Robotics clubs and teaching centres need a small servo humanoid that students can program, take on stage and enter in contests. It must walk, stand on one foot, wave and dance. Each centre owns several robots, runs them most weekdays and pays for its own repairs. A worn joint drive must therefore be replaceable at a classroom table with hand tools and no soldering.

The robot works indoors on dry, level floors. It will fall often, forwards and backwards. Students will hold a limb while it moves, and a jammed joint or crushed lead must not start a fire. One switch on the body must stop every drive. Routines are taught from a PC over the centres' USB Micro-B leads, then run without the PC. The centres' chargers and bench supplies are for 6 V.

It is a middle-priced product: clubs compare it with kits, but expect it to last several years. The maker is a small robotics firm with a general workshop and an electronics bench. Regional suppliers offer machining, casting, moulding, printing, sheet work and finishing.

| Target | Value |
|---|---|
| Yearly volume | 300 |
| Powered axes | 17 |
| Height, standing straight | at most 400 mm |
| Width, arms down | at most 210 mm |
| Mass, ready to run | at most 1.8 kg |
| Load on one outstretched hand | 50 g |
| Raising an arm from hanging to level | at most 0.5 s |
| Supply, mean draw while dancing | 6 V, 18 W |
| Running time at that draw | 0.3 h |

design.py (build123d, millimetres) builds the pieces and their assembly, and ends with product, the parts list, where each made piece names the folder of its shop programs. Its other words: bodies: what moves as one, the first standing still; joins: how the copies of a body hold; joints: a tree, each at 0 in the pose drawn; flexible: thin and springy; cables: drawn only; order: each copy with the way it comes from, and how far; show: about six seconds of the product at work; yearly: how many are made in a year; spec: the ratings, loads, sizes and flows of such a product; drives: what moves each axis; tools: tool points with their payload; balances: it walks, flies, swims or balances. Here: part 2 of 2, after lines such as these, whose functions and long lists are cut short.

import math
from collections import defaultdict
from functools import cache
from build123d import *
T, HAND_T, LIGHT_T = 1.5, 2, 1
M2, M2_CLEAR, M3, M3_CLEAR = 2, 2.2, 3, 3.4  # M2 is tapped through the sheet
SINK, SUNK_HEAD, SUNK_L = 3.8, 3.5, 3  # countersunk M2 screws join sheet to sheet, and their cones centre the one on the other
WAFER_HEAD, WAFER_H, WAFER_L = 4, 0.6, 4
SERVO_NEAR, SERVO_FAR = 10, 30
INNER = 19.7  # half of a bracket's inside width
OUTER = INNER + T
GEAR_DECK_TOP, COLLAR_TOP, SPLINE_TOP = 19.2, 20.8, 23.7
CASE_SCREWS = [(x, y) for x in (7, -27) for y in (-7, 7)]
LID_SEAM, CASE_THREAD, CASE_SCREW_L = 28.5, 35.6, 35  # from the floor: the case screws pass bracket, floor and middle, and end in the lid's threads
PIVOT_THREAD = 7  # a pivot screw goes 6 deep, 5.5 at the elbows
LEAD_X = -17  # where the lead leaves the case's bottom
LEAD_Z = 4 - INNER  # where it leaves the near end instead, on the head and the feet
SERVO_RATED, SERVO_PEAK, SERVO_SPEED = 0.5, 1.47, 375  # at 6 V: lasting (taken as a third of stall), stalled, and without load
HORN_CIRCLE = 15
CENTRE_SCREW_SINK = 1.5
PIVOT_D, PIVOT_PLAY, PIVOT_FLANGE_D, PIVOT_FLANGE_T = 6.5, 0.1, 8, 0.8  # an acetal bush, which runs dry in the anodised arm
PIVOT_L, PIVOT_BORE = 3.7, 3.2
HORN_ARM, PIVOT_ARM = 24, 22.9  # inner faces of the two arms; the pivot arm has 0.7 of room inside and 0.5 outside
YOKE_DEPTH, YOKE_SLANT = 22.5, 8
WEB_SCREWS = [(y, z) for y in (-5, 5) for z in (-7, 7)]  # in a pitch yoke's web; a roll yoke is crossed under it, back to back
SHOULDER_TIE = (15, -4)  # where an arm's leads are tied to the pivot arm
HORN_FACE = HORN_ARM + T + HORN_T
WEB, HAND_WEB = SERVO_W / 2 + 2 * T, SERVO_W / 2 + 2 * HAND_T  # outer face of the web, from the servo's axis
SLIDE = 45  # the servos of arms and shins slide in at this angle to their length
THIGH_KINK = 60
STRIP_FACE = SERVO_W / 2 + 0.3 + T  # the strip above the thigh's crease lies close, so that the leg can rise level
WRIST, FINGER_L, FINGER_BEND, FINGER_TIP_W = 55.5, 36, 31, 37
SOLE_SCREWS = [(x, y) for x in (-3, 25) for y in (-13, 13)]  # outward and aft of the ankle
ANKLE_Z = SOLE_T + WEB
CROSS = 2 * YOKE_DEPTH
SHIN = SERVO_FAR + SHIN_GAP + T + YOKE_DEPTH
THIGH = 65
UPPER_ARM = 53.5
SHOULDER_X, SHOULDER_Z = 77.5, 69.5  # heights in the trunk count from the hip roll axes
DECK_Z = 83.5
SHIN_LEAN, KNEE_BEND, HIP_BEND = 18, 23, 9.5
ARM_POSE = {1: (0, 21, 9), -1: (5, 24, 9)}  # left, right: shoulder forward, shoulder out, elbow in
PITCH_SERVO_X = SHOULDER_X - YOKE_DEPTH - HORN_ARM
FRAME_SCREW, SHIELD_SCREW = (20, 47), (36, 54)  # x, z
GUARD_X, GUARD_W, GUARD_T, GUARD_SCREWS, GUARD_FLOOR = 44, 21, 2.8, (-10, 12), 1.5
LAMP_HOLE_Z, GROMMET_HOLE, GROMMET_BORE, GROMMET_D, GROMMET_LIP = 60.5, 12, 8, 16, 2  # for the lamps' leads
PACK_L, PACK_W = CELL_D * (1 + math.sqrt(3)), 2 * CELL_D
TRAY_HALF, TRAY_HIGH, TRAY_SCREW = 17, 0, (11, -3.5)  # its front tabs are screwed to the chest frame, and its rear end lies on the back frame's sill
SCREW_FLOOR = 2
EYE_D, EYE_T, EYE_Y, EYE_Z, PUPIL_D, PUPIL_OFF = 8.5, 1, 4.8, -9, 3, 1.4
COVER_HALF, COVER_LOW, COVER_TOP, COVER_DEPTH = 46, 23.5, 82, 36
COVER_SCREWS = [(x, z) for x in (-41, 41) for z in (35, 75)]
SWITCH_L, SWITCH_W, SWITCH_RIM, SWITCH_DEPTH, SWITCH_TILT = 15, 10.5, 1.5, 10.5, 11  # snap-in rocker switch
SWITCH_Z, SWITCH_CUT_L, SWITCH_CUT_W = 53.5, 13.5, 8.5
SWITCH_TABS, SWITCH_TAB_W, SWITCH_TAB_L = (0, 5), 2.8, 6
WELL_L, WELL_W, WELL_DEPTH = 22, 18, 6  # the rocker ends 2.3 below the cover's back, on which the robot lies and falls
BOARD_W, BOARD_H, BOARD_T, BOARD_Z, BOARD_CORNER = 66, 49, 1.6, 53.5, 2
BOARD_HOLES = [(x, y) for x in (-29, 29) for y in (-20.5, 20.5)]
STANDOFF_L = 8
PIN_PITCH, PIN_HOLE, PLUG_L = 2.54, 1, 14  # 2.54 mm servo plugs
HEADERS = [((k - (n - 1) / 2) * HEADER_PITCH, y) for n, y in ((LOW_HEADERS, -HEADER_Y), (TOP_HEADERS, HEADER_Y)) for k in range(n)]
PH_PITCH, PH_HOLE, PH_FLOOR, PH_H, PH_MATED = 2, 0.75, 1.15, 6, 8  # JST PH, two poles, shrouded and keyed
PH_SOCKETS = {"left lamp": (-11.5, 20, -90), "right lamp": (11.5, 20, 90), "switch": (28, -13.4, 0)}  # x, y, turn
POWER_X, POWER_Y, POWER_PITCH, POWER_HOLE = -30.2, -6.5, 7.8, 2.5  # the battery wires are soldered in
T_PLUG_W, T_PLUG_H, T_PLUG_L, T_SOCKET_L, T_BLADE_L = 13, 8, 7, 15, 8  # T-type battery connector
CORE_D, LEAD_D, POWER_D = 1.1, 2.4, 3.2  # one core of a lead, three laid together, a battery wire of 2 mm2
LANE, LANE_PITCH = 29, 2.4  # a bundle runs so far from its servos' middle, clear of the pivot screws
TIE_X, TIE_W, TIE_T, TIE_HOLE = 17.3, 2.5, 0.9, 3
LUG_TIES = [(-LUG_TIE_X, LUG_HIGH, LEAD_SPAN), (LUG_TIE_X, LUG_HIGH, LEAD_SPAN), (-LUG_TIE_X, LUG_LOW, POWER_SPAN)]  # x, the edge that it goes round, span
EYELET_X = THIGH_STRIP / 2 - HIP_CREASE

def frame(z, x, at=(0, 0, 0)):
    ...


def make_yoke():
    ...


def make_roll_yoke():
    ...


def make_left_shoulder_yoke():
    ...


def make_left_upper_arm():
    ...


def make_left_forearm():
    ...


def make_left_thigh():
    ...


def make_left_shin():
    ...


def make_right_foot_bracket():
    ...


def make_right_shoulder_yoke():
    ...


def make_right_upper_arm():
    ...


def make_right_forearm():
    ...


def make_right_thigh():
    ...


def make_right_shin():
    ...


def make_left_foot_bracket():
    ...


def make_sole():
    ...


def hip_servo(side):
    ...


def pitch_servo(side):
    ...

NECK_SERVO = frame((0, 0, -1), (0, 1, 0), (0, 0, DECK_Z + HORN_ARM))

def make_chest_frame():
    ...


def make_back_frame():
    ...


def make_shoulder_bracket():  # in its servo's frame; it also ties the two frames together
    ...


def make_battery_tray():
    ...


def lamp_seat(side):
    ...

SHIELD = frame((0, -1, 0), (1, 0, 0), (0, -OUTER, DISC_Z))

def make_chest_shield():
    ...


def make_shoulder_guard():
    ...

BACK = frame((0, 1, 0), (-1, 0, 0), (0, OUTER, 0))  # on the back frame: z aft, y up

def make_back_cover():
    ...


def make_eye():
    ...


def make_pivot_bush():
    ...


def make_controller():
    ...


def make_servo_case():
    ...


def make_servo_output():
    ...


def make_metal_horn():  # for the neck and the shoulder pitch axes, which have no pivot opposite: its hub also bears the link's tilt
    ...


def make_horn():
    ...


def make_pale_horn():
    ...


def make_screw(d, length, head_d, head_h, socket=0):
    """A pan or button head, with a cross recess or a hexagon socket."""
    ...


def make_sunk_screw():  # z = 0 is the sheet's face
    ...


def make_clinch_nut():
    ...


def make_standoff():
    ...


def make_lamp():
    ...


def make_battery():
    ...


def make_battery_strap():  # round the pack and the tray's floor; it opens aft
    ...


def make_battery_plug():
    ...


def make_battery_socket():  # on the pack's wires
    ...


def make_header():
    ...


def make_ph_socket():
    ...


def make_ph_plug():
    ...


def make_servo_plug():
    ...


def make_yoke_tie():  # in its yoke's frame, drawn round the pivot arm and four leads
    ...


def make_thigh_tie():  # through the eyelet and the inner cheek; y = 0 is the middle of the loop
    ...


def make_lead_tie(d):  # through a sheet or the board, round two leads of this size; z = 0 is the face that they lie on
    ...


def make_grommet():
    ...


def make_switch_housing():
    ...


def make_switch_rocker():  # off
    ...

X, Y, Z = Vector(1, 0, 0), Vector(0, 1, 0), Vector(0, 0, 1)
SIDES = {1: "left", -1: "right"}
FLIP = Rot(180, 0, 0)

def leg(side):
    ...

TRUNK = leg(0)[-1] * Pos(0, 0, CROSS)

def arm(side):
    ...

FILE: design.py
def thigh_servos(side):
    """The knee's servo and the hip's, which lean forward and back from the line between their axes."""
    thigh = leg(side)[3]
    return (thigh * Rot(THIGH_KINK / 2, 0, 0) * frame(side * X, -Z), thigh * Pos(0, 0, THIGH) * Rot(-THIGH_KINK / 2, 0, 0) * frame(side * X, Z))


def point(place, *at):
    return [round(v, 3) for v in (place * Pos(*at)).position]


def way(place, direction):
    return [round(v, 5) for v in (place * Pos(Vector(direction).normalized())).position - place.position]


WAFER_M2, BRIGHT_M2, SUNK_M2, M3_SCREW, FRAME_M3, PIVOT_M3 = (f"{kind} screw with nylon patch" for kind in ("M2", "Bright M2", "Countersunk", "M3", "Frame", "Pivot"))
places, bodies = defaultdict(list), defaultdict(list, trunk=[])
joints, drives, joins, order, cables = [], [], [], [], []


def put(piece, body, *spots, along=None, travel=15):
    """Adds copies of a piece to a body, and gives the step that fits them: from their own +z, or along another way."""
    copies = [f"{piece}-{len(places[piece]) + k + 1}" for k in range(len(spots))]
    places[piece] += spots
    bodies[body] += copies
    return {"put": copies, "from": along or way(spots[0], Z), "travel": travel}


def first(step):
    return step["put"][0]


def group(name, steps, along, travel=60):
    """Builds the steps aside, and gives the step that fits what they make."""
    order.append({"group": name, "steps": steps})
    return {"put": ["@" + name], "from": along, "travel": travel}


def servo(name, case, horn, bodies_, link, axis, limits, along, after=None):
    """A servo and its joint. bodies_: that of the case and that of the horn; link: the one of them that the joint moves; after: limbs that first get out of its way."""
    step = put("Servo case", bodies_[0], case, along=along, travel=50)
    step["put"] += put("Servo output", bodies_[1], horn)["put"]
    parent = bodies_[bodies_[0] == link]
    joints.append({"name": name, "type": "hinge", "on": parent, "moves": link, "at": point(case, 0, 0, 0), "axis": axis, "range": list(limits), **({"after": after} if after else {})})
    drives.append({"joint": name, "by": step["put"][::1 if parent == bodies_[0] else -1], "rated": SERVO_RATED, "peak": SERVO_PEAK, "speed": SERVO_SPEED})
    return step


def slide(case, side):
    return way(case * Rot(0, 0, side * SLIDE), X)


def case_screws(body, case, grip=T):
    return put("Case screw", body, *[case * Pos(x, y, -INNER - grip) * FLIP for x, y in CASE_SCREWS], travel=CASE_SCREW_L + 3)


def horn(body, place, piece="Horn", screw=WAFER_M2):
    screws = [place * Rot(0, 0, 90 * k) * Pos(HORN_CIRCLE / 2, 0, HORN_FACE) for k in range(4)]
    return [put(piece, body, place, travel=8), put(screw, body, *screws, travel=6), put(M3_SCREW, body, place * Pos(0, 0, HORN_FACE - CENTRE_SCREW_SINK), travel=8)]


def pivot(body, case, grip=T):
    foot = case * Pos(0, 0, -INNER - grip) * FLIP
    return [put("Pivot bush", body, foot, travel=6), put(PIVOT_M3, body, foot * Pos(0, 0, PIVOT_L + PIVOT_FLANGE_T), travel=12)]


def web_screws(body, yoke):
    return put(SUNK_M2, body, *[yoke * Pos(YOKE_DEPTH - T, y, z) * Rot(0, -90, 0) for y, z in WEB_SCREWS], travel=6)


def cross(body, one, other):
    """A pitch yoke and a roll yoke, back to back."""
    return [put("Yoke", body, one), put("Roll yoke", body, other, along=way(one, X)), web_screws(body, one)]


def tie(piece, body, place, round_):
    step = put(piece, body, place)
    joins.append([first(step), round_, "tie"])
    return {"put": step["put"], "in_place": "tied"}


def clinch(piece, sheet, *spots):
    step = put(piece, "trunk", *spots, travel=6)
    joins.extend([copy, sheet, "press"] for copy in step["put"])  # clinched: the sheet flows into an undercut
    return step


def on_trunk(y, facing, *spots):
    """Places at depth y for both sides' x, z; their own z points fore (-1) or aft (1)."""
    return [TRUNK * frame(facing * Y, X, (side * x, y, z)) for x, z in spots for side in (1, -1)]


def build_leg(side):
    """Gives the steps that hang the finished leg on the trunk, and those that tie its leads."""
    hand, Hand = SIDES[side], SIDES[side].title()
    foot, ankle, shin, thigh, hip = leg(side)
    FOOT, ANKLE, SHIN_, THIGH_, HIP = (f"{hand} {link}" for link in ("foot", "ankle", "shin", "thigh", "hip"))
    roll_case, pitch_case, (knee_case, hip_case) = foot * frame(-Y, -side * X), shin * frame(side * X, -Z), thigh_servos(side)
    roll_yoke, pitch_yoke = foot * frame(-Y, Z), ankle * frame(side * X, -Z)
    knee_yoke = shin * Pos(0, 0, SHIN) * frame(side * X, -Z)
    hip_yoke, top_yoke = hip * frame(side * X, Z), hip * Pos(0, 0, CROSS) * frame(-Y, -Z)
    sole = foot * Pos(0, 0, -ANKLE_Z) * Rot(0, 0, 90 - 90 * side)
    across = list(X)

    hip_steps = cross(HIP, hip_yoke, top_yoke)
    hip_cross = group(f"{hand} hip cross", hip_steps, way(hip, Z))
    thigh_group = group(THIGH_, [
        bracket := put(f"{Hand} thigh", THIGH_, knee_case),
        servo(f"{hand} hip pitch", hip_case, hip_yoke, (THIGH_, HIP), THIGH_, across, (HIP_BEND - 90, HIP_BEND + 40), way(thigh, Y)),
        servo(f"{hand} knee", knee_case, knee_yoke, (THIGH_, SHIN_), SHIN_, across, (-KNEE_BEND, 120 - KNEE_BEND), way(thigh, Y)),
        case_screws(THIGH_, hip_case), case_screws(THIGH_, knee_case)], way(hip, -Z))
    shin_group = group(SHIN_, [
        put(f"{Hand} shin", SHIN_, pitch_case),
        servo(f"{hand} ankle pitch", pitch_case, pitch_yoke, (SHIN_, ANKLE), ANKLE, across, (SHIN_LEAN - 60, SHIN_LEAN + 60), slide(pitch_case, side)),
        case_screws(SHIN_, pitch_case), knee := put("Yoke", SHIN_, knee_yoke, along=way(shin, Z)),
        web_screws(SHIN_, knee_yoke)], way(shin, -Z))
    ankle_steps = cross(ANKLE, pitch_yoke, roll_yoke)
    ankle_cross = group(f"{hand} ankle cross", ankle_steps, list(-Z))
    foot_group = group(FOOT, [
        put(f"{Hand} foot bracket", FOOT, roll_case),
        servo(f"{hand} ankle roll", roll_case, roll_yoke, (FOOT, ANKLE), FOOT, list(-side * Y), (-30, 30), way(roll_case, X)),
        case_screws(FOOT, roll_case)], list(-Z))
    steps = [hip_cross, thigh_group, *horn(HIP, hip_yoke, "Pale horn", BRIGHT_M2), *pivot(THIGH_, hip_case), shin_group, *horn(SHIN_, knee_yoke), *pivot(THIGH_, knee_case),
             ankle_cross, *horn(ANKLE, pitch_yoke), *pivot(SHIN_, pitch_case), foot_group, *horn(ANKLE, roll_yoke), *pivot(FOOT, roll_case),
             put("Sole", FOOT, sole, along=list(-Z)), put(SUNK_M2, FOOT, *[sole * Pos(x, y) * FLIP for x, y in SOLE_SCREWS], travel=6)]
    on_yoke = lambda body, yoke, step, head: tie("Yoke tie", body, yoke * Pos(TIE_X, 0) * Rot(0, 0, 90 - 90 * head), first(step))
    ties = [on_yoke(ANKLE, pitch_yoke, ankle_steps[0], side), on_yoke(SHIN_, knee_yoke, knee, side), on_yoke(HIP, hip_yoke, hip_steps[0], -side), on_yoke(HIP, top_yoke, hip_steps[1], side),
            tie("Thigh tie", THIGH_, hip_case * Pos(EYELET_X, side * STRIP_FACE / 2) * Rot(0, 0, 90 + 90 * side), first(bracket))]
    return [group(f"{hand} leg", steps, way(hip, -Z)), *horn(HIP, top_yoke), *pivot("trunk", TRUNK * hip_servo(side))], ties


def build_arm(side):
    """Gives the steps that hang the shoulder yoke and the finished arm on the trunk, and the one that ties its leads."""
    hand, Hand = SIDES[side], SIDES[side].title()
    shoulder, upper, fore = arm(side)
    forward, out, bent = ARM_POSE[side]
    SHOULDER, UPPER, FORE = (f"{hand} {link}" for link in ("shoulder", "upper arm", "forearm"))
    yoke, roll_case, elbow_case = shoulder * frame(-Y, -side * X), upper * frame(-Y, Z), fore * frame(-Y, Z)
    elbow_horn, outward = roll_case * Pos(-UPPER_ARM, 0), way(shoulder, -side * Y)
    steps = [
        put(f"{Hand} upper arm", UPPER, roll_case),
        servo(f"{hand} shoulder roll", roll_case, yoke, (UPPER, SHOULDER), UPPER, outward, (-out, 160 - out), slide(roll_case, side)),
        case_screws(UPPER, roll_case),
        group(FORE, [put(f"{Hand} forearm", FORE, elbow_case),
                     servo(f"{hand} elbow", elbow_case, elbow_horn, (FORE, UPPER), FORE, outward, (bent - 90, bent + 90), slide(elbow_case, side), {f"{hand} shoulder roll": 70}),
                     case_screws(FORE, elbow_case, HAND_T)], way(upper, -Z)),
        *horn(UPPER, elbow_horn), *pivot(FORE, elbow_case, HAND_T)]
    held = tie("Lead tie", SHOULDER, yoke * Pos(SHOULDER_TIE[0], side * SHOULDER_TIE[1], -PIVOT_ARM - T), f"{Hand} shoulder yoke-1")
    return [put(f"{Hand} shoulder yoke", SHOULDER, yoke, along=list(side * X)), *horn(SHOULDER, pitch_horn(side), "Metal horn"),
            group(f"{hand} arm", steps, list(side * X)), *horn(SHOULDER, yoke), *pivot(UPPER, roll_case)], held


def pitch_horn(side):
    return arm(side)[0] * frame(side * X, Z, (side * (PITCH_SERVO_X - SHOULDER_X), 0, 0))


def build_trunk():
    fore, up = way(TRUNK, -Y), way(TRUNK, Z)
    posts = [(x, BOARD_Z + y) for x, y in BOARD_HOLES if x > 0]
    steps = [back := put("Back frame", "trunk", TRUNK),
             clinch("Clinch nut", first(back), *on_trunk(INNER, -1, *[s for s in COVER_SCREWS if s[0] > 0])),
             {**clinch("Standoff", first(back), *on_trunk(INNER, 1, *posts)), "from": fore, "travel": 12}]
    for side, hand in SIDES.items():
        case, yoke = TRUNK * hip_servo(side), leg(side)[-1] * Pos(0, 0, CROSS) * frame(-Y, -Z)
        room = {f"{hand} shoulder roll": 100, f"{SIDES[-side]} hip roll": 15}
        steps += [servo(f"{hand} hip roll", case, yoke, ("trunk", f"{hand} hip"), f"{hand} hip", way(TRUNK, -side * Y), (-10, 80), fore, room), case_screws("trunk", case)]
        case, forward = TRUNK * pitch_servo(side), ARM_POSE[side][0]
        bracket = put("Shoulder bracket", "trunk", case)
        nuts = [clinch("Clinch nut", first(bracket), *on_trunk(y * (INNER - LIGHT_T), -y, FRAME_SCREW, SHIELD_SCREW)[side < 0::2]) for y in (1, -1)]
        drive = servo(f"{hand} shoulder pitch", case, pitch_horn(side), ("trunk", f"{hand} shoulder"), f"{hand} shoulder", list(-X), (-90 - forward, 90 - forward), list(side * X))
        steps.append(group(f"{hand} shoulder drive", [bracket, *nuts, drive, case_screws("trunk", case, LIGHT_T)], fore))
    steps.append(put(FRAME_M3, "trunk", *on_trunk(OUTER, 1, FRAME_SCREW, SHIELD_SCREW)))

    neck = TRUNK * NECK_SERVO
    head = [put("Chest frame", "trunk", TRUNK), put("Grommet", "trunk", TRUNK * frame(-Y, X, (0, -OUTER, LAMP_HOLE_Z)), travel=8),
            drive := servo("neck", neck, neck, ("head", "trunk"), "head", up, (-90, 90), up), case_screws("head", neck, 0), *horn("trunk", neck, "Metal horn"),
            put("Battery tray", "trunk", TRUNK, along=way(TRUNK, Y)), put(SUNK_M2, "trunk", *on_trunk(-OUTER, -1, TRAY_SCREW), travel=6),
            eyes := put("Eye", "head", *[neck * frame(-X, (0, -side, 1), (-SERVO_FAR, side * EYE_Y, EYE_Z)) for side in SIDES])]
    joins.extend([eye, first(drive), "glue"] for eye in eyes["put"])
    joins.append(["Grommet-1", "Chest frame-1", "snap"])  # its rubber lip is squeezed through the hole
    return [*steps, group("chest", head, fore), put(FRAME_M3, "trunk", *on_trunk(-OUTER, -1, FRAME_SCREW))]


BOARD = TRUNK * BACK * Pos(0, BOARD_Z, STANDOFF_L - T)
SOCKETS = {name: BOARD * Pos(x, y, BOARD_T) * Rot(0, 0, turn) for name, (x, y, turn) in PH_SOCKETS.items()}
LUGS = [BOARD * Pos(x, edge - math.copysign(span / 2, edge), BOARD_T) * FLIP for x, edge, span in LUG_TIES]  # left arm, right arm, battery wires
SWITCH = TRUNK * BACK * Pos(0, SWITCH_Z, COVER_DEPTH - WELL_DEPTH) * Rot(0, 0, 90)
BATTERY_PLUG = TRUNK * Pos(40, 41, 3) * Rot(35, 30, 0)
LAMPS = {side: TRUNK * SHIELD * lamp_seat(side) * Pos(0, 0, -1) for side in SIDES}
CHANNELS = [*[f"left {axis}" for axis in ("shoulder pitch", "hip roll", "hip pitch", "knee", "ankle pitch", "ankle roll")],
            *[f"right {axis}" for axis in ("ankle roll", "ankle pitch", "knee", "hip pitch", "hip roll", "shoulder pitch")],
            "left elbow", "left shoulder roll", "neck", "right shoulder roll", "right elbow"]


def build_electrics():
    """Gives the steps that fit the controller, those that plug in and tie its leads, and those that put the battery in."""
    aft = way(TRUNK, Y)
    board = put("Controller", "trunk", BOARD)
    headers = put("Servo header", "trunk", *[BOARD * Pos(x, y, BOARD_T) for x, y in HEADERS])
    plugs = put("Servo plug", "trunk", *[BOARD * Pos(x, y, BOARD_T + PIN_PITCH) for x, y in HEADERS])
    sockets, keyed = put("Keyed socket", "trunk", *SOCKETS.values()), put("Keyed plug", "trunk", *SOCKETS.values())
    joins.extend([part, first(board), "solder"] for part in headers["put"] + sockets["put"])
    # A plug is held by the springs of its contacts, and pulls off by hand
    joins.extend([plug, header, "press"] for plug, header in zip(plugs["put"] + keyed["put"], headers["put"] + sockets["put"]))
    ties = [tie(piece, "trunk", lug, first(board)) for piece, lug in zip(("Lead tie", "Lead tie", "Relief tie"), LUGS)]
    battery = [put("Battery", "trunk", TRUNK, along=aft, travel=PACK_W + 10), tie("Battery strap", "trunk", TRUNK, "Battery tray-1"),
               put("Battery socket", "trunk", BATTERY_PLUG, along=aft), put("Battery plug", "trunk", BATTERY_PLUG, travel=T_BLADE_L + 2)]
    joins.append(["Battery strap-1", "Battery-1", "tie"])
    return [group("controller", [board, headers, sockets], aft), put(M3_SCREW, "trunk", *[BOARD * Pos(x, y, BOARD_T) for x, y in BOARD_HOLES])], [plugs, keyed, *ties], battery


def build_covers(wiring):
    """The shield goes on before the wiring is plugged in, since its lamps' leads pass through the trunk."""
    shield = [put("Chest shield", "trunk", TRUNK * SHIELD)]
    for side, piece in ((1, "Blue LED"), (-1, "Green LED")):
        shield.append(put(piece, "trunk", LAMPS[side], along=way(LAMPS[side], -Z), travel=10))
        joins.append([f"{piece}-1", "Chest shield-1", "glue"])
    cover = [put("Back cover", "trunk", TRUNK * BACK), switch := put("Main switch", "trunk", SWITCH, travel=25)]
    switch["put"] += put("Main switch rocker", "rocker", SWITCH)["put"]
    joins.append(["Main switch-1", "Back cover-1", "snap"])
    joints.append({"name": "main switch", "type": "hinge", "on": "trunk", "moves": "rocker", "at": point(SWITCH, 0, 0, SWITCH_RIM / 2), "axis": way(SWITCH, Y), "range": [0, 2 * SWITCH_TILT], "holds_by": switch["put"]})
    guards = [TRUNK * Pos(side * GUARD_X, 0) for side in SIDES]
    return [group("shield", shield, way(TRUNK, -Y)), put(M3_SCREW, "trunk", *on_trunk(-OUTER - SCREW_FLOOR, -1, SHIELD_SCREW)),
            put("Shoulder guard", "trunk", *guards), put(WAFER_M2, "trunk", *[guard * Pos(0, y, DECK_Z + GUARD_FLOOR) for guard in guards for y in GUARD_SCREWS]), *wiring,
            group("back cover", cover, way(TRUNK, Y)), put(M3_SCREW, "trunk", *[TRUNK * BACK * Pos(x, y, SCREW_FLOOR) for x, y in COVER_SCREWS], travel=COVER_DEPTH + 6)]


trunk_steps = build_trunk()
(left_leg, left_ties), (right_leg, right_ties) = build_leg(1), build_leg(-1)
(left_arm, left_tie), (right_arm, right_tie) = build_arm(1), build_arm(-1)
limb_steps = [*left_leg, *right_leg, *left_arm, *right_arm]
board_steps, wiring, battery_steps = build_electrics()
last_steps = [*board_steps, *build_covers([*wiring, *left_ties, *right_ties, left_tie, right_tie]), *battery_steps]
order += trunk_steps + limb_steps + last_steps

# Leads. A station is a body, a frame on it, a point and a heading in that frame
# Each servo comes with 400 mm of lead, which is cut to length and has its plug crimped on; it goes in with its servo and is tied last

ORANGE, RED, BROWN, BLACK = "#e8641c plastic", "#c8281c plastic", "#8c3c1c plastic", "black plastic"
SERVO_CORES = [(ORANGE, 1), (RED, 0), (BROWN, -1)]  # pulse, 6 V and ground, each with its pin
LEAD_R = 7.5
PLUG_TOP = OUTER + STANDOFF_L - T + BOARD_T + PIN_PITCH + PLUG_L
# The spare length of each shoulder pitch lead lies in loops at the waist
SPARE = {1: [((47, 12, 26.5), -Z), ((47, 2, 19), -Y), ((48, -6.5, 24.5), (0.4, 0, 1)), ((53, 1, 29), (0.3, 1, -0.1)), ((53.5, 17, 24), (-0.1, 1, -0.1))],
         -1: [((-50, -6, 30), (-0.4, -1, -0.6)), ((-53, -15, 21), (-0.3, 0, -1)), ((-55, -6, 16), (0, 1, 0.2)), ((-53, 14, 23), (0.1, 1, 0.2))]}


def cable(d, finish, *stations):
    cables.append({"d": d, "finish": finish, "through": [[body, point(place, *at), way(place, heading)] for body, place, at, heading in stations]})


def in_trunk(*stations):
    return [("trunk", TRUNK, at, heading) for at, heading in stations]


def laid(k, count, spread, across, stations):
    """The stations of one of several cores that are laid together; across points to the first core, where they begin."""
    for body, place, at, heading in stations:
        along = Vector(way(place, heading))
        across = (across - along * across.dot(along)).normalized()
        yield body, Pos(across.rotate(Axis((0, 0, 0), along), 360 * k / count) * spread) * place, at, heading


def lead(channel_, source, *stations, way_in):
    """Cores that leave their servo side by side, are laid together along the stations, come over the plugs along way_in and fan out into their own."""
    x, y = HEADERS[CHANNELS.index(channel_)]
    plug, way_in = Vector(-x, PLUG_TOP - 0.5, BOARD_Z + y), Vector(way_in).normalized()
    over = plug + (Y - way_in) * LEAD_R
    stations = [*stations, *in_trunk((over - way_in * 5, way_in))]
    body, place, at, heading = source
    for k, (finish, pin) in enumerate(SERVO_CORES):
        hole = math.copysign(PIN_PITCH, -y) * pin * Z
        cable(CORE_D, finish, (body, place * Pos(0, (k - 1) * 2 * CORE_D), at, heading), *laid(k, 3, (LEAD_D - CORE_D) / 2, Vector(way(place, -Y)), stations),
              *in_trunk((over + Y * pin * CORE_D / 2, way_in), (plug + hole, -Y)))


def twin_lead(d, starts, stations, ends):
    """A red core and a black one, laid together between their own ends."""
    (_, one, here, _), (_, other, there, _) = starts
    across = Vector(point(one, *here)) - Vector(point(other, *there))
    for k, finish in enumerate((RED, BLACK)):
        cable(d, finish, starts[k], *laid(k, 2, d / 2, across, stations), ends[k])


def keyed_plug(name):
    return [("trunk", SOCKETS[name], (pole * PH_PITCH / 2, 0, PH_MATED - 0.5), -Z) for pole in (-1, 1)]


def outlet(body, case):
    return body, case, (LEAD_X, 0, 0.5 - INNER), -Z


def end_outlet(body, case):
    return body, case, (SERVO_NEAR - 0.5, 0, LEAD_Z), X


def leg_leads(s):
    hand = SIDES[s]
    foot, ankle, shin, thigh, hip = leg(s)
    knee_case, hip_case = thigh_servos(s)
    FOOT, ANKLE, SHIN_, THIGH_, HIP = (f"{hand} {link}" for link in ("foot", "ankle", "shin", "thigh", "hip"))
    x = -s * LANE
    for k, axis in enumerate(("ankle roll", "ankle pitch", "knee", "hip pitch")):
        o = (1.5 - k) * LANE_PITCH
        start = [[end_outlet(FOOT, foot * frame(-Y, -s * X)), (FOOT, foot, (-s * 23, 23, 0), (-s, 0.6, 0.1)), (FOOT, foot, (-s * 30, 21, 12), (0, -0.9, 1))],
                 [outlet(SHIN_, shin * frame(s * X, -Z)), (SHIN_, shin, (x, o + 3, 28), (0, -0.1, 1))],
                 [outlet(THIGH_, knee_case), (THIGH_, knee_case, (-28, -s * (3 - o), -LANE), (-1, -s * 0.3, 0))],
                 [outlet(THIGH_, hip_case), (THIGH_, hip_case, (-12, -s * (o + 13), -LANE), (1, -s * 0.6, 0))]][k]
        run = [(ANKLE, ankle, (x, o, -TIE_X), Z), (SHIN_, shin, (x, o + 9, 8), Z),
               (SHIN_, shin, (x, o, SHIN - TIE_X), Z), (THIGH_, knee_case, (-12, s * (o + 6), -LANE), (-1, -s * 0.15, 0)),
               (THIGH_, hip_case, (EYELET_X, s * (STRIP_FACE / 2 - o), -LANE), X), (THIGH_, hip_case, (-9, -s * (o + 7), -LANE), (1, -s * 0.2, 0)),
               (HIP, hip, (x, o, TIE_X), (0, 0.3, 1)), (HIP, hip, (x, 10 + 0.6 * o, 22.5 - 0.4 * o), (s * 0.1, 1, -0.3)),
               (HIP, hip, (-s * 13, LANE + 2, 16 - o), (s, 0.1, -0.1)), (HIP, hip, (s * o, LANE, CROSS - TIE_X), Z),
               (HIP, hip, (s * (o - 2), LANE + 1, CROSS - 4), (-s * 0.3, 0.2, 1))]
        back = in_trunk(((s * (28.5 + 0.4 * o), 40 - o, 13), (-s * 0.1, 0.6, 1)), ((s * (23.5 - 0.8 * o), 48 - o, 23.3 + 0.2 * o), (-s, 0.7, 0.5 - 0.1 * o)))  # beside and over the battery's way out
        lead(f"{hand} {axis}", *start, *run[2 * k:], *back, way_in=(-s, 0, 1))
    lead(f"{hand} hip roll", outlet("trunk", TRUNK * hip_servo(s)), *in_trunk(((s * 34, 32, 16.5), Y), ((s * 31, 47, 19), (-s * 0.5, 1, 0.5))), way_in=(-s * 0.8, 0, 1))


def arm_leads(s):
    """Both leads are tied on each side of the shoulder pitch axis, with a loop between that is long enough for its whole range."""
    hand = SIDES[s]
    shoulder, upper, fore = arm(s)
    SHOULDER, UPPER, FORE = (f"{hand} {link}" for link in ("shoulder", "upper arm", "forearm"))
    for o, axis, start, way_in in (
            (-LEAD_D / 2, "shoulder roll", [outlet(UPPER, upper * frame(-Y, Z)), (UPPER, upper, (s * 8, 30, -13), (s, 0.3, 0.9))], (-s, 0, -0.4)),
            (LEAD_D / 2, "elbow", [outlet(FORE, fore * frame(-Y, Z)), (FORE, fore, (-s * 4, 34, -6), (0, 0.2, 1)), (UPPER, upper, (s * 8, 33, -33), (s * 0.5, 0, 1))], (-s, 0, 0.2))):
        over = [(UPPER, upper, (s * (14.2 + o), 31, -2), Z), (UPPER, upper, (s * 2, 32, 11.2 + o), (-s, 0, 0.1)),
                (SHOULDER, shoulder, (-s * SHOULDER_TIE[0], PIVOT_ARM + T + LEAD_D / 2, o - SHOULDER_TIE[1]), -s * X)]
        loop = in_trunk(((s * 54, 36, 78 + o), (-s * 0.1, 1, 0.4)), ((s * 55, 53 + o, 69), -Z), ((s * 58, 41, 58.5 - o), (0, -1, 0.2)))
        tied = ("trunk", LUGS[s < 0], (0, o, -LEAD_D / 2), s * X)
        lead(f"{hand} {axis}", *start, *over, *loop, tied, *in_trunk(((s * 28, 41, 66 - o), (-s * 0.5, 1, 0.4))), way_in=way_in)
    lead(f"{hand} shoulder pitch", outlet("trunk", TRUNK * pitch_servo(s)),
         *in_trunk(((s * 3.4, 1, 45), -Z), ((s * 11, 4, 37.5), (s, 0.2, 0)), ((s * 39, 4, 32), (s, 0.2, 0)), *SPARE[s],
                   ((s * 50, 33, 23), (-s * 0.3, 1, -0.3)), ((s * 42, 48, 18), (-s * 0.7, 0.7, -0.2)), ((s * 31, 53.5, 16.5), (-s, 0, 0.1))), way_in=(-s * 0.4, 0, 1))


def lamp_lead(s):
    name = f"{SIDES[s]} lamp"
    x, y, _ = PH_SOCKETS[name]
    legs = [("trunk", LAMPS[s] * Rot(0, 0, 90), (0, pole * 1.25, -2.5), -X) for pole in (1, -1)]
    twin_lead(CORE_D, legs, in_trunk(((s * 14, -27, 56), (-s, 0, -0.4)), ((s * 1.5, -OUTER, LAMP_HOLE_Z), Y), ((s * 2, 6, 68), (0, 1, 0.8)), ((s * 3, OUTER, 79), (0, 1, 0.5)),
                                     ((s * 4, 28, 86), (0, 0.5, 1)), ((s * 6, 39, 97), (s * 0.2, 1, 0)), ((-x, 46, BOARD_Z + y + 9), -Z)), keyed_plug(name))


def switch_lead():  # soldered to the switch; its loop lets the cover be lifted and unplugged
    x, y, _ = PH_SOCKETS["switch"]
    tabs = [("trunk", SWITCH, (tab, -SWITCH_TAB_W / 2, -SWITCH_DEPTH - 0.6 * SWITCH_TAB_L), -Y) for tab in SWITCH_TABS]
    twin_lead(CORE_D, tabs, in_trunk(((-15, 38, 57), (-1, 0.1, 0.1)), ((-31, 42, 59), (-1, 0.3, 0)), ((-39, 47, 52), (0, 0.3, -1)), ((-28, 51, 45), X), ((-17, 50, 52), Z),
                                     ((-23, 48, 58), -X), ((-x, 46, BOARD_Z + y + 9), -Z)), keyed_plug("switch"))


def power_leads():
    poles = lambda z, heading: [("trunk", BATTERY_PLUG, (0, pole * T_PLUG_W / 5, z), heading) for pole in (1, -1)]
    pads = [("trunk", BOARD, (POWER_X, POWER_Y + pole * POWER_PITCH / 2, BOARD_T + POWER_D / 2), (-1, -pole * 0.5, 0)) for pole in (1, -1)]
    twin_lead(POWER_D, pads, [("trunk", LUGS[2], (0, 0, -POWER_D / 2), -X), *in_trunk(
        ((45, 31, 46.8), X), ((56.5, 22, 39), (0, -1, -0.8)), ((51, 10, 33), (-0.6, -1, -0.1)), ((47, -3, 34), (-0.1, -1, 0)), ((49, -14.5, 22), (0.3, 0, -1)),
        ((52, -3, 11.5), (0.1, 1, 0)), ((51, 22, 18), (-0.1, 1, 0)))], poles(T_PLUG_L, -Z))
    cells = in_trunk(*[((12, PACK_W / 2 - 0.5, 8 + pole * POWER_D / 2), Y) for pole in (1, -1)])
    twin_lead(POWER_D, cells, in_trunk(((10, 30, 4), (-0.3, 1, -0.7)), ((7, 44, -11), (0.2, 0.8, -1)), ((20, 53, -17), (1, 0.1, 0.15))), poles(-T_SOCKET_L, Z))


for side in SIDES:
    leg_leads(side)
    arm_leads(side)
    lamp_lead(side)
switch_lead()
power_leads()
lead("neck", end_outlet("head", TRUNK * NECK_SERVO), ("head", TRUNK, (0, 18, 115), -Z),
     *in_trunk(((0, 27, 106), (0, 1, 0.1)), ((0, 42, 109), Y), ((0, 54, 99), -Z)), way_in=-Z)

if __name__ == "__main__":
    assembly = Compound(children=[
        *[place * make_back_frame() for place in places["Back frame"]],  # Back frame
        *[place * make_chest_frame() for place in places["Chest frame"]],  # Chest frame
        *[place * make_shoulder_bracket() for place in places["Shoulder bracket"]],  # Shoulder bracket
        *[place * make_battery_tray() for place in places["Battery tray"]],  # Battery tray
        *[place * make_yoke() for place in places["Yoke"]],  # Yoke
        *[place * make_roll_yoke() for place in places["Roll yoke"]],  # Roll yoke
        *[place * make_left_shoulder_yoke() for place in places["Left shoulder yoke"]],  # Left shoulder yoke
        *[place * make_right_shoulder_yoke() for place in places["Right shoulder yoke"]],  # Right shoulder yoke
        *[place * make_left_upper_arm() for place in places["Left upper arm"]],  # Left upper arm
        *[place * make_right_upper_arm() for place in places["Right upper arm"]],  # Right upper arm
        *[place * make_left_forearm() for place in places["Left forearm"]],  # Left forearm
        *[place * make_right_forearm() for place in places["Right forearm"]],  # Right forearm
        *[place * make_left_thigh() for place in places["Left thigh"]],  # Left thigh
        *[place * make_right_thigh() for place in places["Right thigh"]],  # Right thigh
        *[place * make_left_shin() for place in places["Left shin"]],  # Left shin
        *[place * make_right_shin() for place in places["Right shin"]],  # Right shin
        *[place * make_left_foot_bracket() for place in places["Left foot bracket"]],  # Left foot bracket
        *[place * make_right_foot_bracket() for place in places["Right foot bracket"]],  # Right foot bracket
        *[place * make_sole() for place in places["Sole"]],  # Sole
        *[place * make_pivot_bush() for place in places["Pivot bush"]],  # Pivot bush
        *[place * make_chest_shield() for place in places["Chest shield"]],  # Chest shield
        *[place * make_shoulder_guard() for place in places["Shoulder guard"]],  # Shoulder guard
        *[place * make_back_cover() for place in places["Back cover"]],  # Back cover
        *[place * make_eye() for place in places["Eye"]],  # Eye
        *[place * make_controller() for place in places["Controller"]],  # Controller
        *[place * make_servo_case() for place in places["Servo case"]],  # Servo case
        *[place * make_servo_output() for place in places["Servo output"]],  # Servo output
        *[place * make_horn() for place in places["Horn"]],  # Horn
        *[place * make_pale_horn() for place in places["Pale horn"]],  # Pale horn
        *[place * make_metal_horn() for place in places["Metal horn"]],  # Metal horn
        *[place * make_battery() for place in places["Battery"]],  # Battery
        *[place * make_battery_strap() for place in places["Battery strap"]],  # Battery strap
        *[place * make_battery_plug() for place in places["Battery plug"]],  # Battery plug
        *[place * make_battery_socket() for place in places["Battery socket"]],  # Battery socket
        *[place * make_switch_housing() for place in places["Main switch"]],  # Main switch
        *[place * make_switch_rocker() for place in places["Main switch rocker"]],  # Main switch rocker
        *[place * make_header() for place in places["Servo header"]],  # Servo header
        *[place * make_ph_socket() for place in places["Keyed socket"]],  # Keyed socket
        *[place * make_ph_plug() for place in places["Keyed plug"]],  # Keyed plug
        *[place * make_servo_plug() for place in places["Servo plug"]],  # Servo plug
        *[place * make_lamp() for place in places["Green LED"]],  # Green LED
        *[place * make_lamp() for place in places["Blue LED"]],  # Blue LED
        *[place * make_yoke_tie() for place in places["Yoke tie"]],  # Yoke tie
        *[place * make_thigh_tie() for place in places["Thigh tie"]],  # Thigh tie
        *[place * make_lead_tie(LEAD_D) for place in places["Lead tie"]],  # Lead tie
        *[place * make_lead_tie(POWER_D) for place in places["Relief tie"]],  # Relief tie
        *[place * make_grommet() for place in places["Grommet"]],  # Grommet
        *[place * make_screw(M2, CASE_SCREW_L, 3.5, 1) for place in places["Case screw"]],  # Case screw
        *[place * make_screw(M2, WAFER_L, WAFER_HEAD, WAFER_H) for place in places[WAFER_M2]],  # M2 screw with nylon patch
        *[place * make_screw(M2, WAFER_L, WAFER_HEAD, WAFER_H) for place in places[BRIGHT_M2]],  # Bright M2 screw with nylon patch
        *[place * make_screw(M3, 6, 5.6, 2.4) for place in places[M3_SCREW]],  # M3 screw with nylon patch
        *[place * make_screw(M3, 4, 5.6, 2.4) for place in places[FRAME_M3]],  # Frame screw with nylon patch
        *[place * make_screw(M3, 12, 5.7, 1.65, 2) for place in places[PIVOT_M3]],  # Pivot screw with nylon patch
        *[place * make_sunk_screw() for place in places[SUNK_M2]],  # Countersunk screw with nylon patch
        *[place * make_clinch_nut() for place in places["Clinch nut"]],  # Clinch nut
        *[place * make_standoff() for place in places["Standoff"]],  # Standoff
    ])

SERVO = "robot servo standard 55 g, without ears, M3 idler thread, digital, metal gears, two ball bearings, potentiometer, stall cut-out, 6 V, 1.47 N m"
ROCKER = "rectangular rocker switch 15 x 10.5, cut-out 13.5 x 8.5, 1-pole, 3 A"
CONNECTOR = "T-type battery connector, 2-pole, keyed, 40 A"
CABLE_TIE = {"bought": "cable tie 2.5 x 100, nylon, 80 N", "material": "pa66", "finish": "black plastic", "grams": 0.2, "flexible": True}
BRACKETS = ["Back frame", "Chest frame", "Shoulder bracket", "Battery tray", "Yoke", "Roll yoke", "Sole",
            *[f"{hand} {piece}" for piece in ("shoulder yoke", "upper arm", "forearm", "thigh", "shin", "foot bracket") for hand in ("Left", "Right")]]
made = lambda name, material, finish: {name: {"folder": name.lower().replace(" ", "_"), "material": material, "finish": finish}}
thread = lambda male, d, at, start, end: {"male": male, "d": d, "pitch": {M2: 0.4, M3: 0.5}[d], "from": [*at, start], "to": [*at, end]}
hand_tip = lambda side: point(arm(side)[2] * Pos(side * (HAND_WEB - HAND_T / 2), 0, -WRIST) * Rot(0, side * FINGER_BEND, 0), 0, 0, 1 - FINGER_L)


def pose(seconds, angles):
    """One taught pose of the dance; the axes that it doesn't name go back to the stand."""
    return {"move": {drive["joint"]: angles.get(drive["joint"], 0) for drive in drives}, "seconds": seconds}


LEAN = 7  # of the standing leg, toward its own foot


def stance(side, seconds, tilt, swing, limbs):
    """The weight stands on the other foot. The trunk tilts over that leg, which eases its hip roll servo; this side's leg swings out, its sole level."""
    this, other = SIDES[side], SIDES[-side]
    return pose(seconds, {f"{other} ankle roll": LEAN, f"{other} hip roll": tilt - LEAN, f"{this} hip roll": swing - tilt, f"{this} ankle roll": -swing, **limbs})


def lean(side):
    this, other = SIDES[side], SIDES[-side]
    return stance(side, 0.6, 0, LEAN, {f"{this} shoulder roll": -10, f"{other} shoulder roll": 60})


def march(side):
    this, other = SIDES[side], SIDES[-side]
    return stance(side, 0.6, 14, 8, {f"{this} hip pitch": -45, f"{this} knee": 70, f"{this} ankle pitch": -25,
                                     f"{this} shoulder pitch": -40, f"{other} shoulder pitch": 50, f"{other} shoulder roll": 45, "neck": -20 * side})


def side_step(side):
    this, other = SIDES[side], SIDES[-side]
    return stance(side, 0.55, 20, 18, {f"{other} shoulder roll": 80, f"{this} elbow": -30, "neck": 45 * side})

def wave(elbow, neck):
    return pose(0.5, {"left shoulder roll": 90, "right shoulder roll": 90, "left elbow": elbow, "right elbow": elbow, "neck": neck})


product = {
    "name": "AR-100 walking humanoid robot",
    "yearly": 300,
    "pieces": {
        # The leg yokes' webs are twisted hardest. They are folded in the softer T4 and then aged, since T6 may crack at this radius
        **{name: piece for bracket in BRACKETS
           for name, piece in made(bracket, "aluminium 6061-T6" if bracket in ("Yoke", "Roll yoke") else "aluminium 5052-H32", "anodised aluminium").items()},
        **made("Pivot bush", "acetal (POM)", "white plastic"),
        **made("Chest shield", "ABS", "black plastic"),
        **made("Shoulder guard", "ABS", "#2c2d2c plastic"),
        **made("Back cover", "ABS", "black plastic"),
        **made("Eye", "ABS", "white plastic"),
        **made("Controller", "FR4", "green"),
        "Servo case": {"bought": SERVO, "material": "pa6, glass-filled", "finish": "black plastic", "grams": 51,  # 55 g with its output and its four case screws
                       "threads": [*[thread(False, M2, at, LID_SEAM - INNER, CASE_THREAD - INNER) for at in CASE_SCREWS], thread(False, M3, (0, 0), -INNER, PIVOT_THREAD - INNER)]},
        "Servo output": {"bought": SERVO, "material": "brass", "finish": "brass", "grams": 1.2, "threads": [thread(False, M3, (0, 0), SPLINE_TOP, SPLINE_TOP - 5.5)]},
        "Horn": {"bought": "servo disc horn 22 mm, 25 teeth, black", "material": "pom", "finish": "black plastic", "grams": 1.1},
        "Pale horn": {"bought": "servo disc horn 22 mm, 25 teeth, natural", "material": "pom", "finish": "#d4d5cc plastic", "grams": 1.1},
        "Metal horn": {"bought": "servo disc horn 22 mm, 25 teeth, aluminium, black anodised", "material": "aluminium 6061-T6", "finish": "black anodised aluminium", "grams": 2.4},
        "Battery": {"bought": "NiMH battery pack, five high-rate 2/3 A cells, 6 V 1.2 Ah, 25 A, with a 30 A fuse link", "material": "steel", "finish": "#23402c plastic", "grams": 110},
        "Battery strap": {"bought": "hook-and-loop strap 10 x 200", "material": "fabric", "finish": "black fabric", "grams": 1, "flexible": True},
        "Battery plug": {"bought": CONNECTOR, "material": "pa66", "finish": "#55554c plastic", "grams": 2},
        "Battery socket": {"bought": CONNECTOR, "material": "pa66", "finish": "#55554c plastic", "grams": 2},
        "Main switch": {"bought": ROCKER, "material": "pa66", "finish": "black plastic", "grams": 1.4},
        "Main switch rocker": {"bought": ROCKER, "material": "pa66", "finish": "red plastic", "grams": 0.5},
        "Servo header": {"bought": "pin header, male 1x3, 2.54 mm pitch", "material": "brass", "finish": "black plastic", "grams": 0.15},
        "Keyed socket": {"bought": "JST PH header B2B-PH-K, 2-pole, 2 mm pitch, 2 A", "material": "pa66", "finish": "white plastic", "grams": 0.15},
        "Keyed plug": {"bought": "JST PH plug PHR-2, 2-pole, 2 mm pitch, 2 A", "material": "pa66", "finish": "white plastic", "grams": 0.1},
        "Servo plug": {"bought": "servo plug, 3-pole, 2.54 mm pitch, 3 A", "material": "pa66", "finish": "black plastic", "grams": 0.4},
        "Green LED": {"bought": "LED 3", "finish": "#18e060 plastic"},
        "Blue LED": {"bought": "LED 3", "finish": "#3848ff plastic"},
        **{f"{kind} tie": CABLE_TIE for kind in ("Yoke", "Thigh", "Lead", "Relief")},
        "Grommet": {"bought": "rubber grommet for a 12 mm hole, 12 x 8, 1.5 mm panel", "material": "rubber", "finish": "black rubber", "grams": 0.9, "flexible": True},
        "Case screw": {"bought": "precision pan head screw M2x35, head 3.5 x 1, cross recess", "material": "steel", "finish": "zinc steel", "grams": 0.72,
                       "threads": [thread(True, M2, (0, 0), 10 - CASE_SCREW_L, -CASE_SCREW_L)]},
        **{name: {"bought": "wafer head screw M2x4, head 4 x 0.6, cross recess, nylon patch", "material": "steel", "finish": finish, "grams": 0.13, "threads": [thread(True, M2, (0, 0), 0, -WAFER_L)]}
           for name, finish in ((WAFER_M2, "#3c3c3a steel"), (BRIGHT_M2, "zinc steel"))},
        SUNK_M2: {"bought": "precision countersunk screw M2x3, head 3.5, cross recess, nylon patch", "material": "steel", "finish": "zinc steel", "grams": 0.08, "threads": [thread(True, M2, (0, 0), -1, -SUNK_L)]},
        # The next three are ordered with a nylon locking patch; the standard gives only their sizes
        M3_SCREW: {"bought": "ISO7045 M3x6"},
        FRAME_M3: {"bought": "ISO7045 M3x4"},
        PIVOT_M3: {"bought": "ISO7380 M3x12", "finish": "zinc steel"},
        "Clinch nut": {"bought": "CLINCH M3"},
        "Standoff": {"bought": "STANDOFF M3x8"},
    },
    "bodies": dict(bodies),
    "joins": joins,
    "joints": joints,
    "drives": drives,
    "tools": [{"on": f"{hand.title()} forearm-1", "at": hand_tip(side), "payload_kg": 0.05} for side, hand in SIDES.items()],
    "balances": True,  # it walks from one taught pose to the next, with no sensor
    # Supply: five NiMH cells, 6 V, through the battery connector (40 A), 2 mm2 wires, a 15 A blade fuse and two P-channel transistors (60 A each) on the controller.
    #   The pack's own fuse guards the wires before that one. It slides out aft to be changed or charged.
    #   The main switch is the stop: it carries only the 6 mA that turn the transistors on, and when it or its lead is open they cut every drive.
    #   Servo rail: 6 V, 3 A on average, 12 A with every servo at its lasting torque. A servo takes 0.7 A at that torque and stalls at 2 A (3 ohm); its plug and lead bear 3 A.
    #   The middle pin of each servo header is fed through a resettable fuse (PTC) of its own, which holds 1.5 A, passes a stall of some seconds and trips by 3 A.
    #   A crushed lead or a shorted driver trips it within 0.1 s, before the lead warms by 20 K or the blade fuse melts; it resets when the robot is switched off.
    #   All 17 stalled draw 24 A through the 0.07 ohm of pack and wires, and the rail falls to 4.3 V; the whole path is sized for that, and the blade fuse opens if it lasts.
    #   Logic rail: 3.3 V, 0.1 A, from a low-dropout regulator behind a third transistor, a diode and a reservoir capacitor.
    #   Each servo has its own potentiometer and driver, which cuts a lasting stall, since 2 A may not trip the PTC; one three-wire lead brings it ground, 6 V and its pulse from the header of its name in CHANNELS.
    #   A servo plug that is turned round only swaps pulse and ground, across the header's resistor.
    #   Each chest lamp has a twin lead to its own keyed socket, on the servo rail with a resistor; a transistor switches the blue one.
    #   The PC teaches poses through the USB socket and its serial converter; the start button runs and halts what is stored.
    "cables": cables,
    "order": order,
    "show": [{"move": {"main switch": 2 * SWITCH_TILT}, "seconds": 0.2}, {"light": True, "seconds": 0.2},
             *[step for side in SIDES for step in (lean(side), march(side), side_step(side), lean(side))],
             wave(60, 50), wave(-10, -50), wave(60, 50), pose(0.6, {})],
    "spec": {"size": [None, None, 350], "grams": 1500, "volts": 6, "watts": 18, "run_hours": 0.3},
}
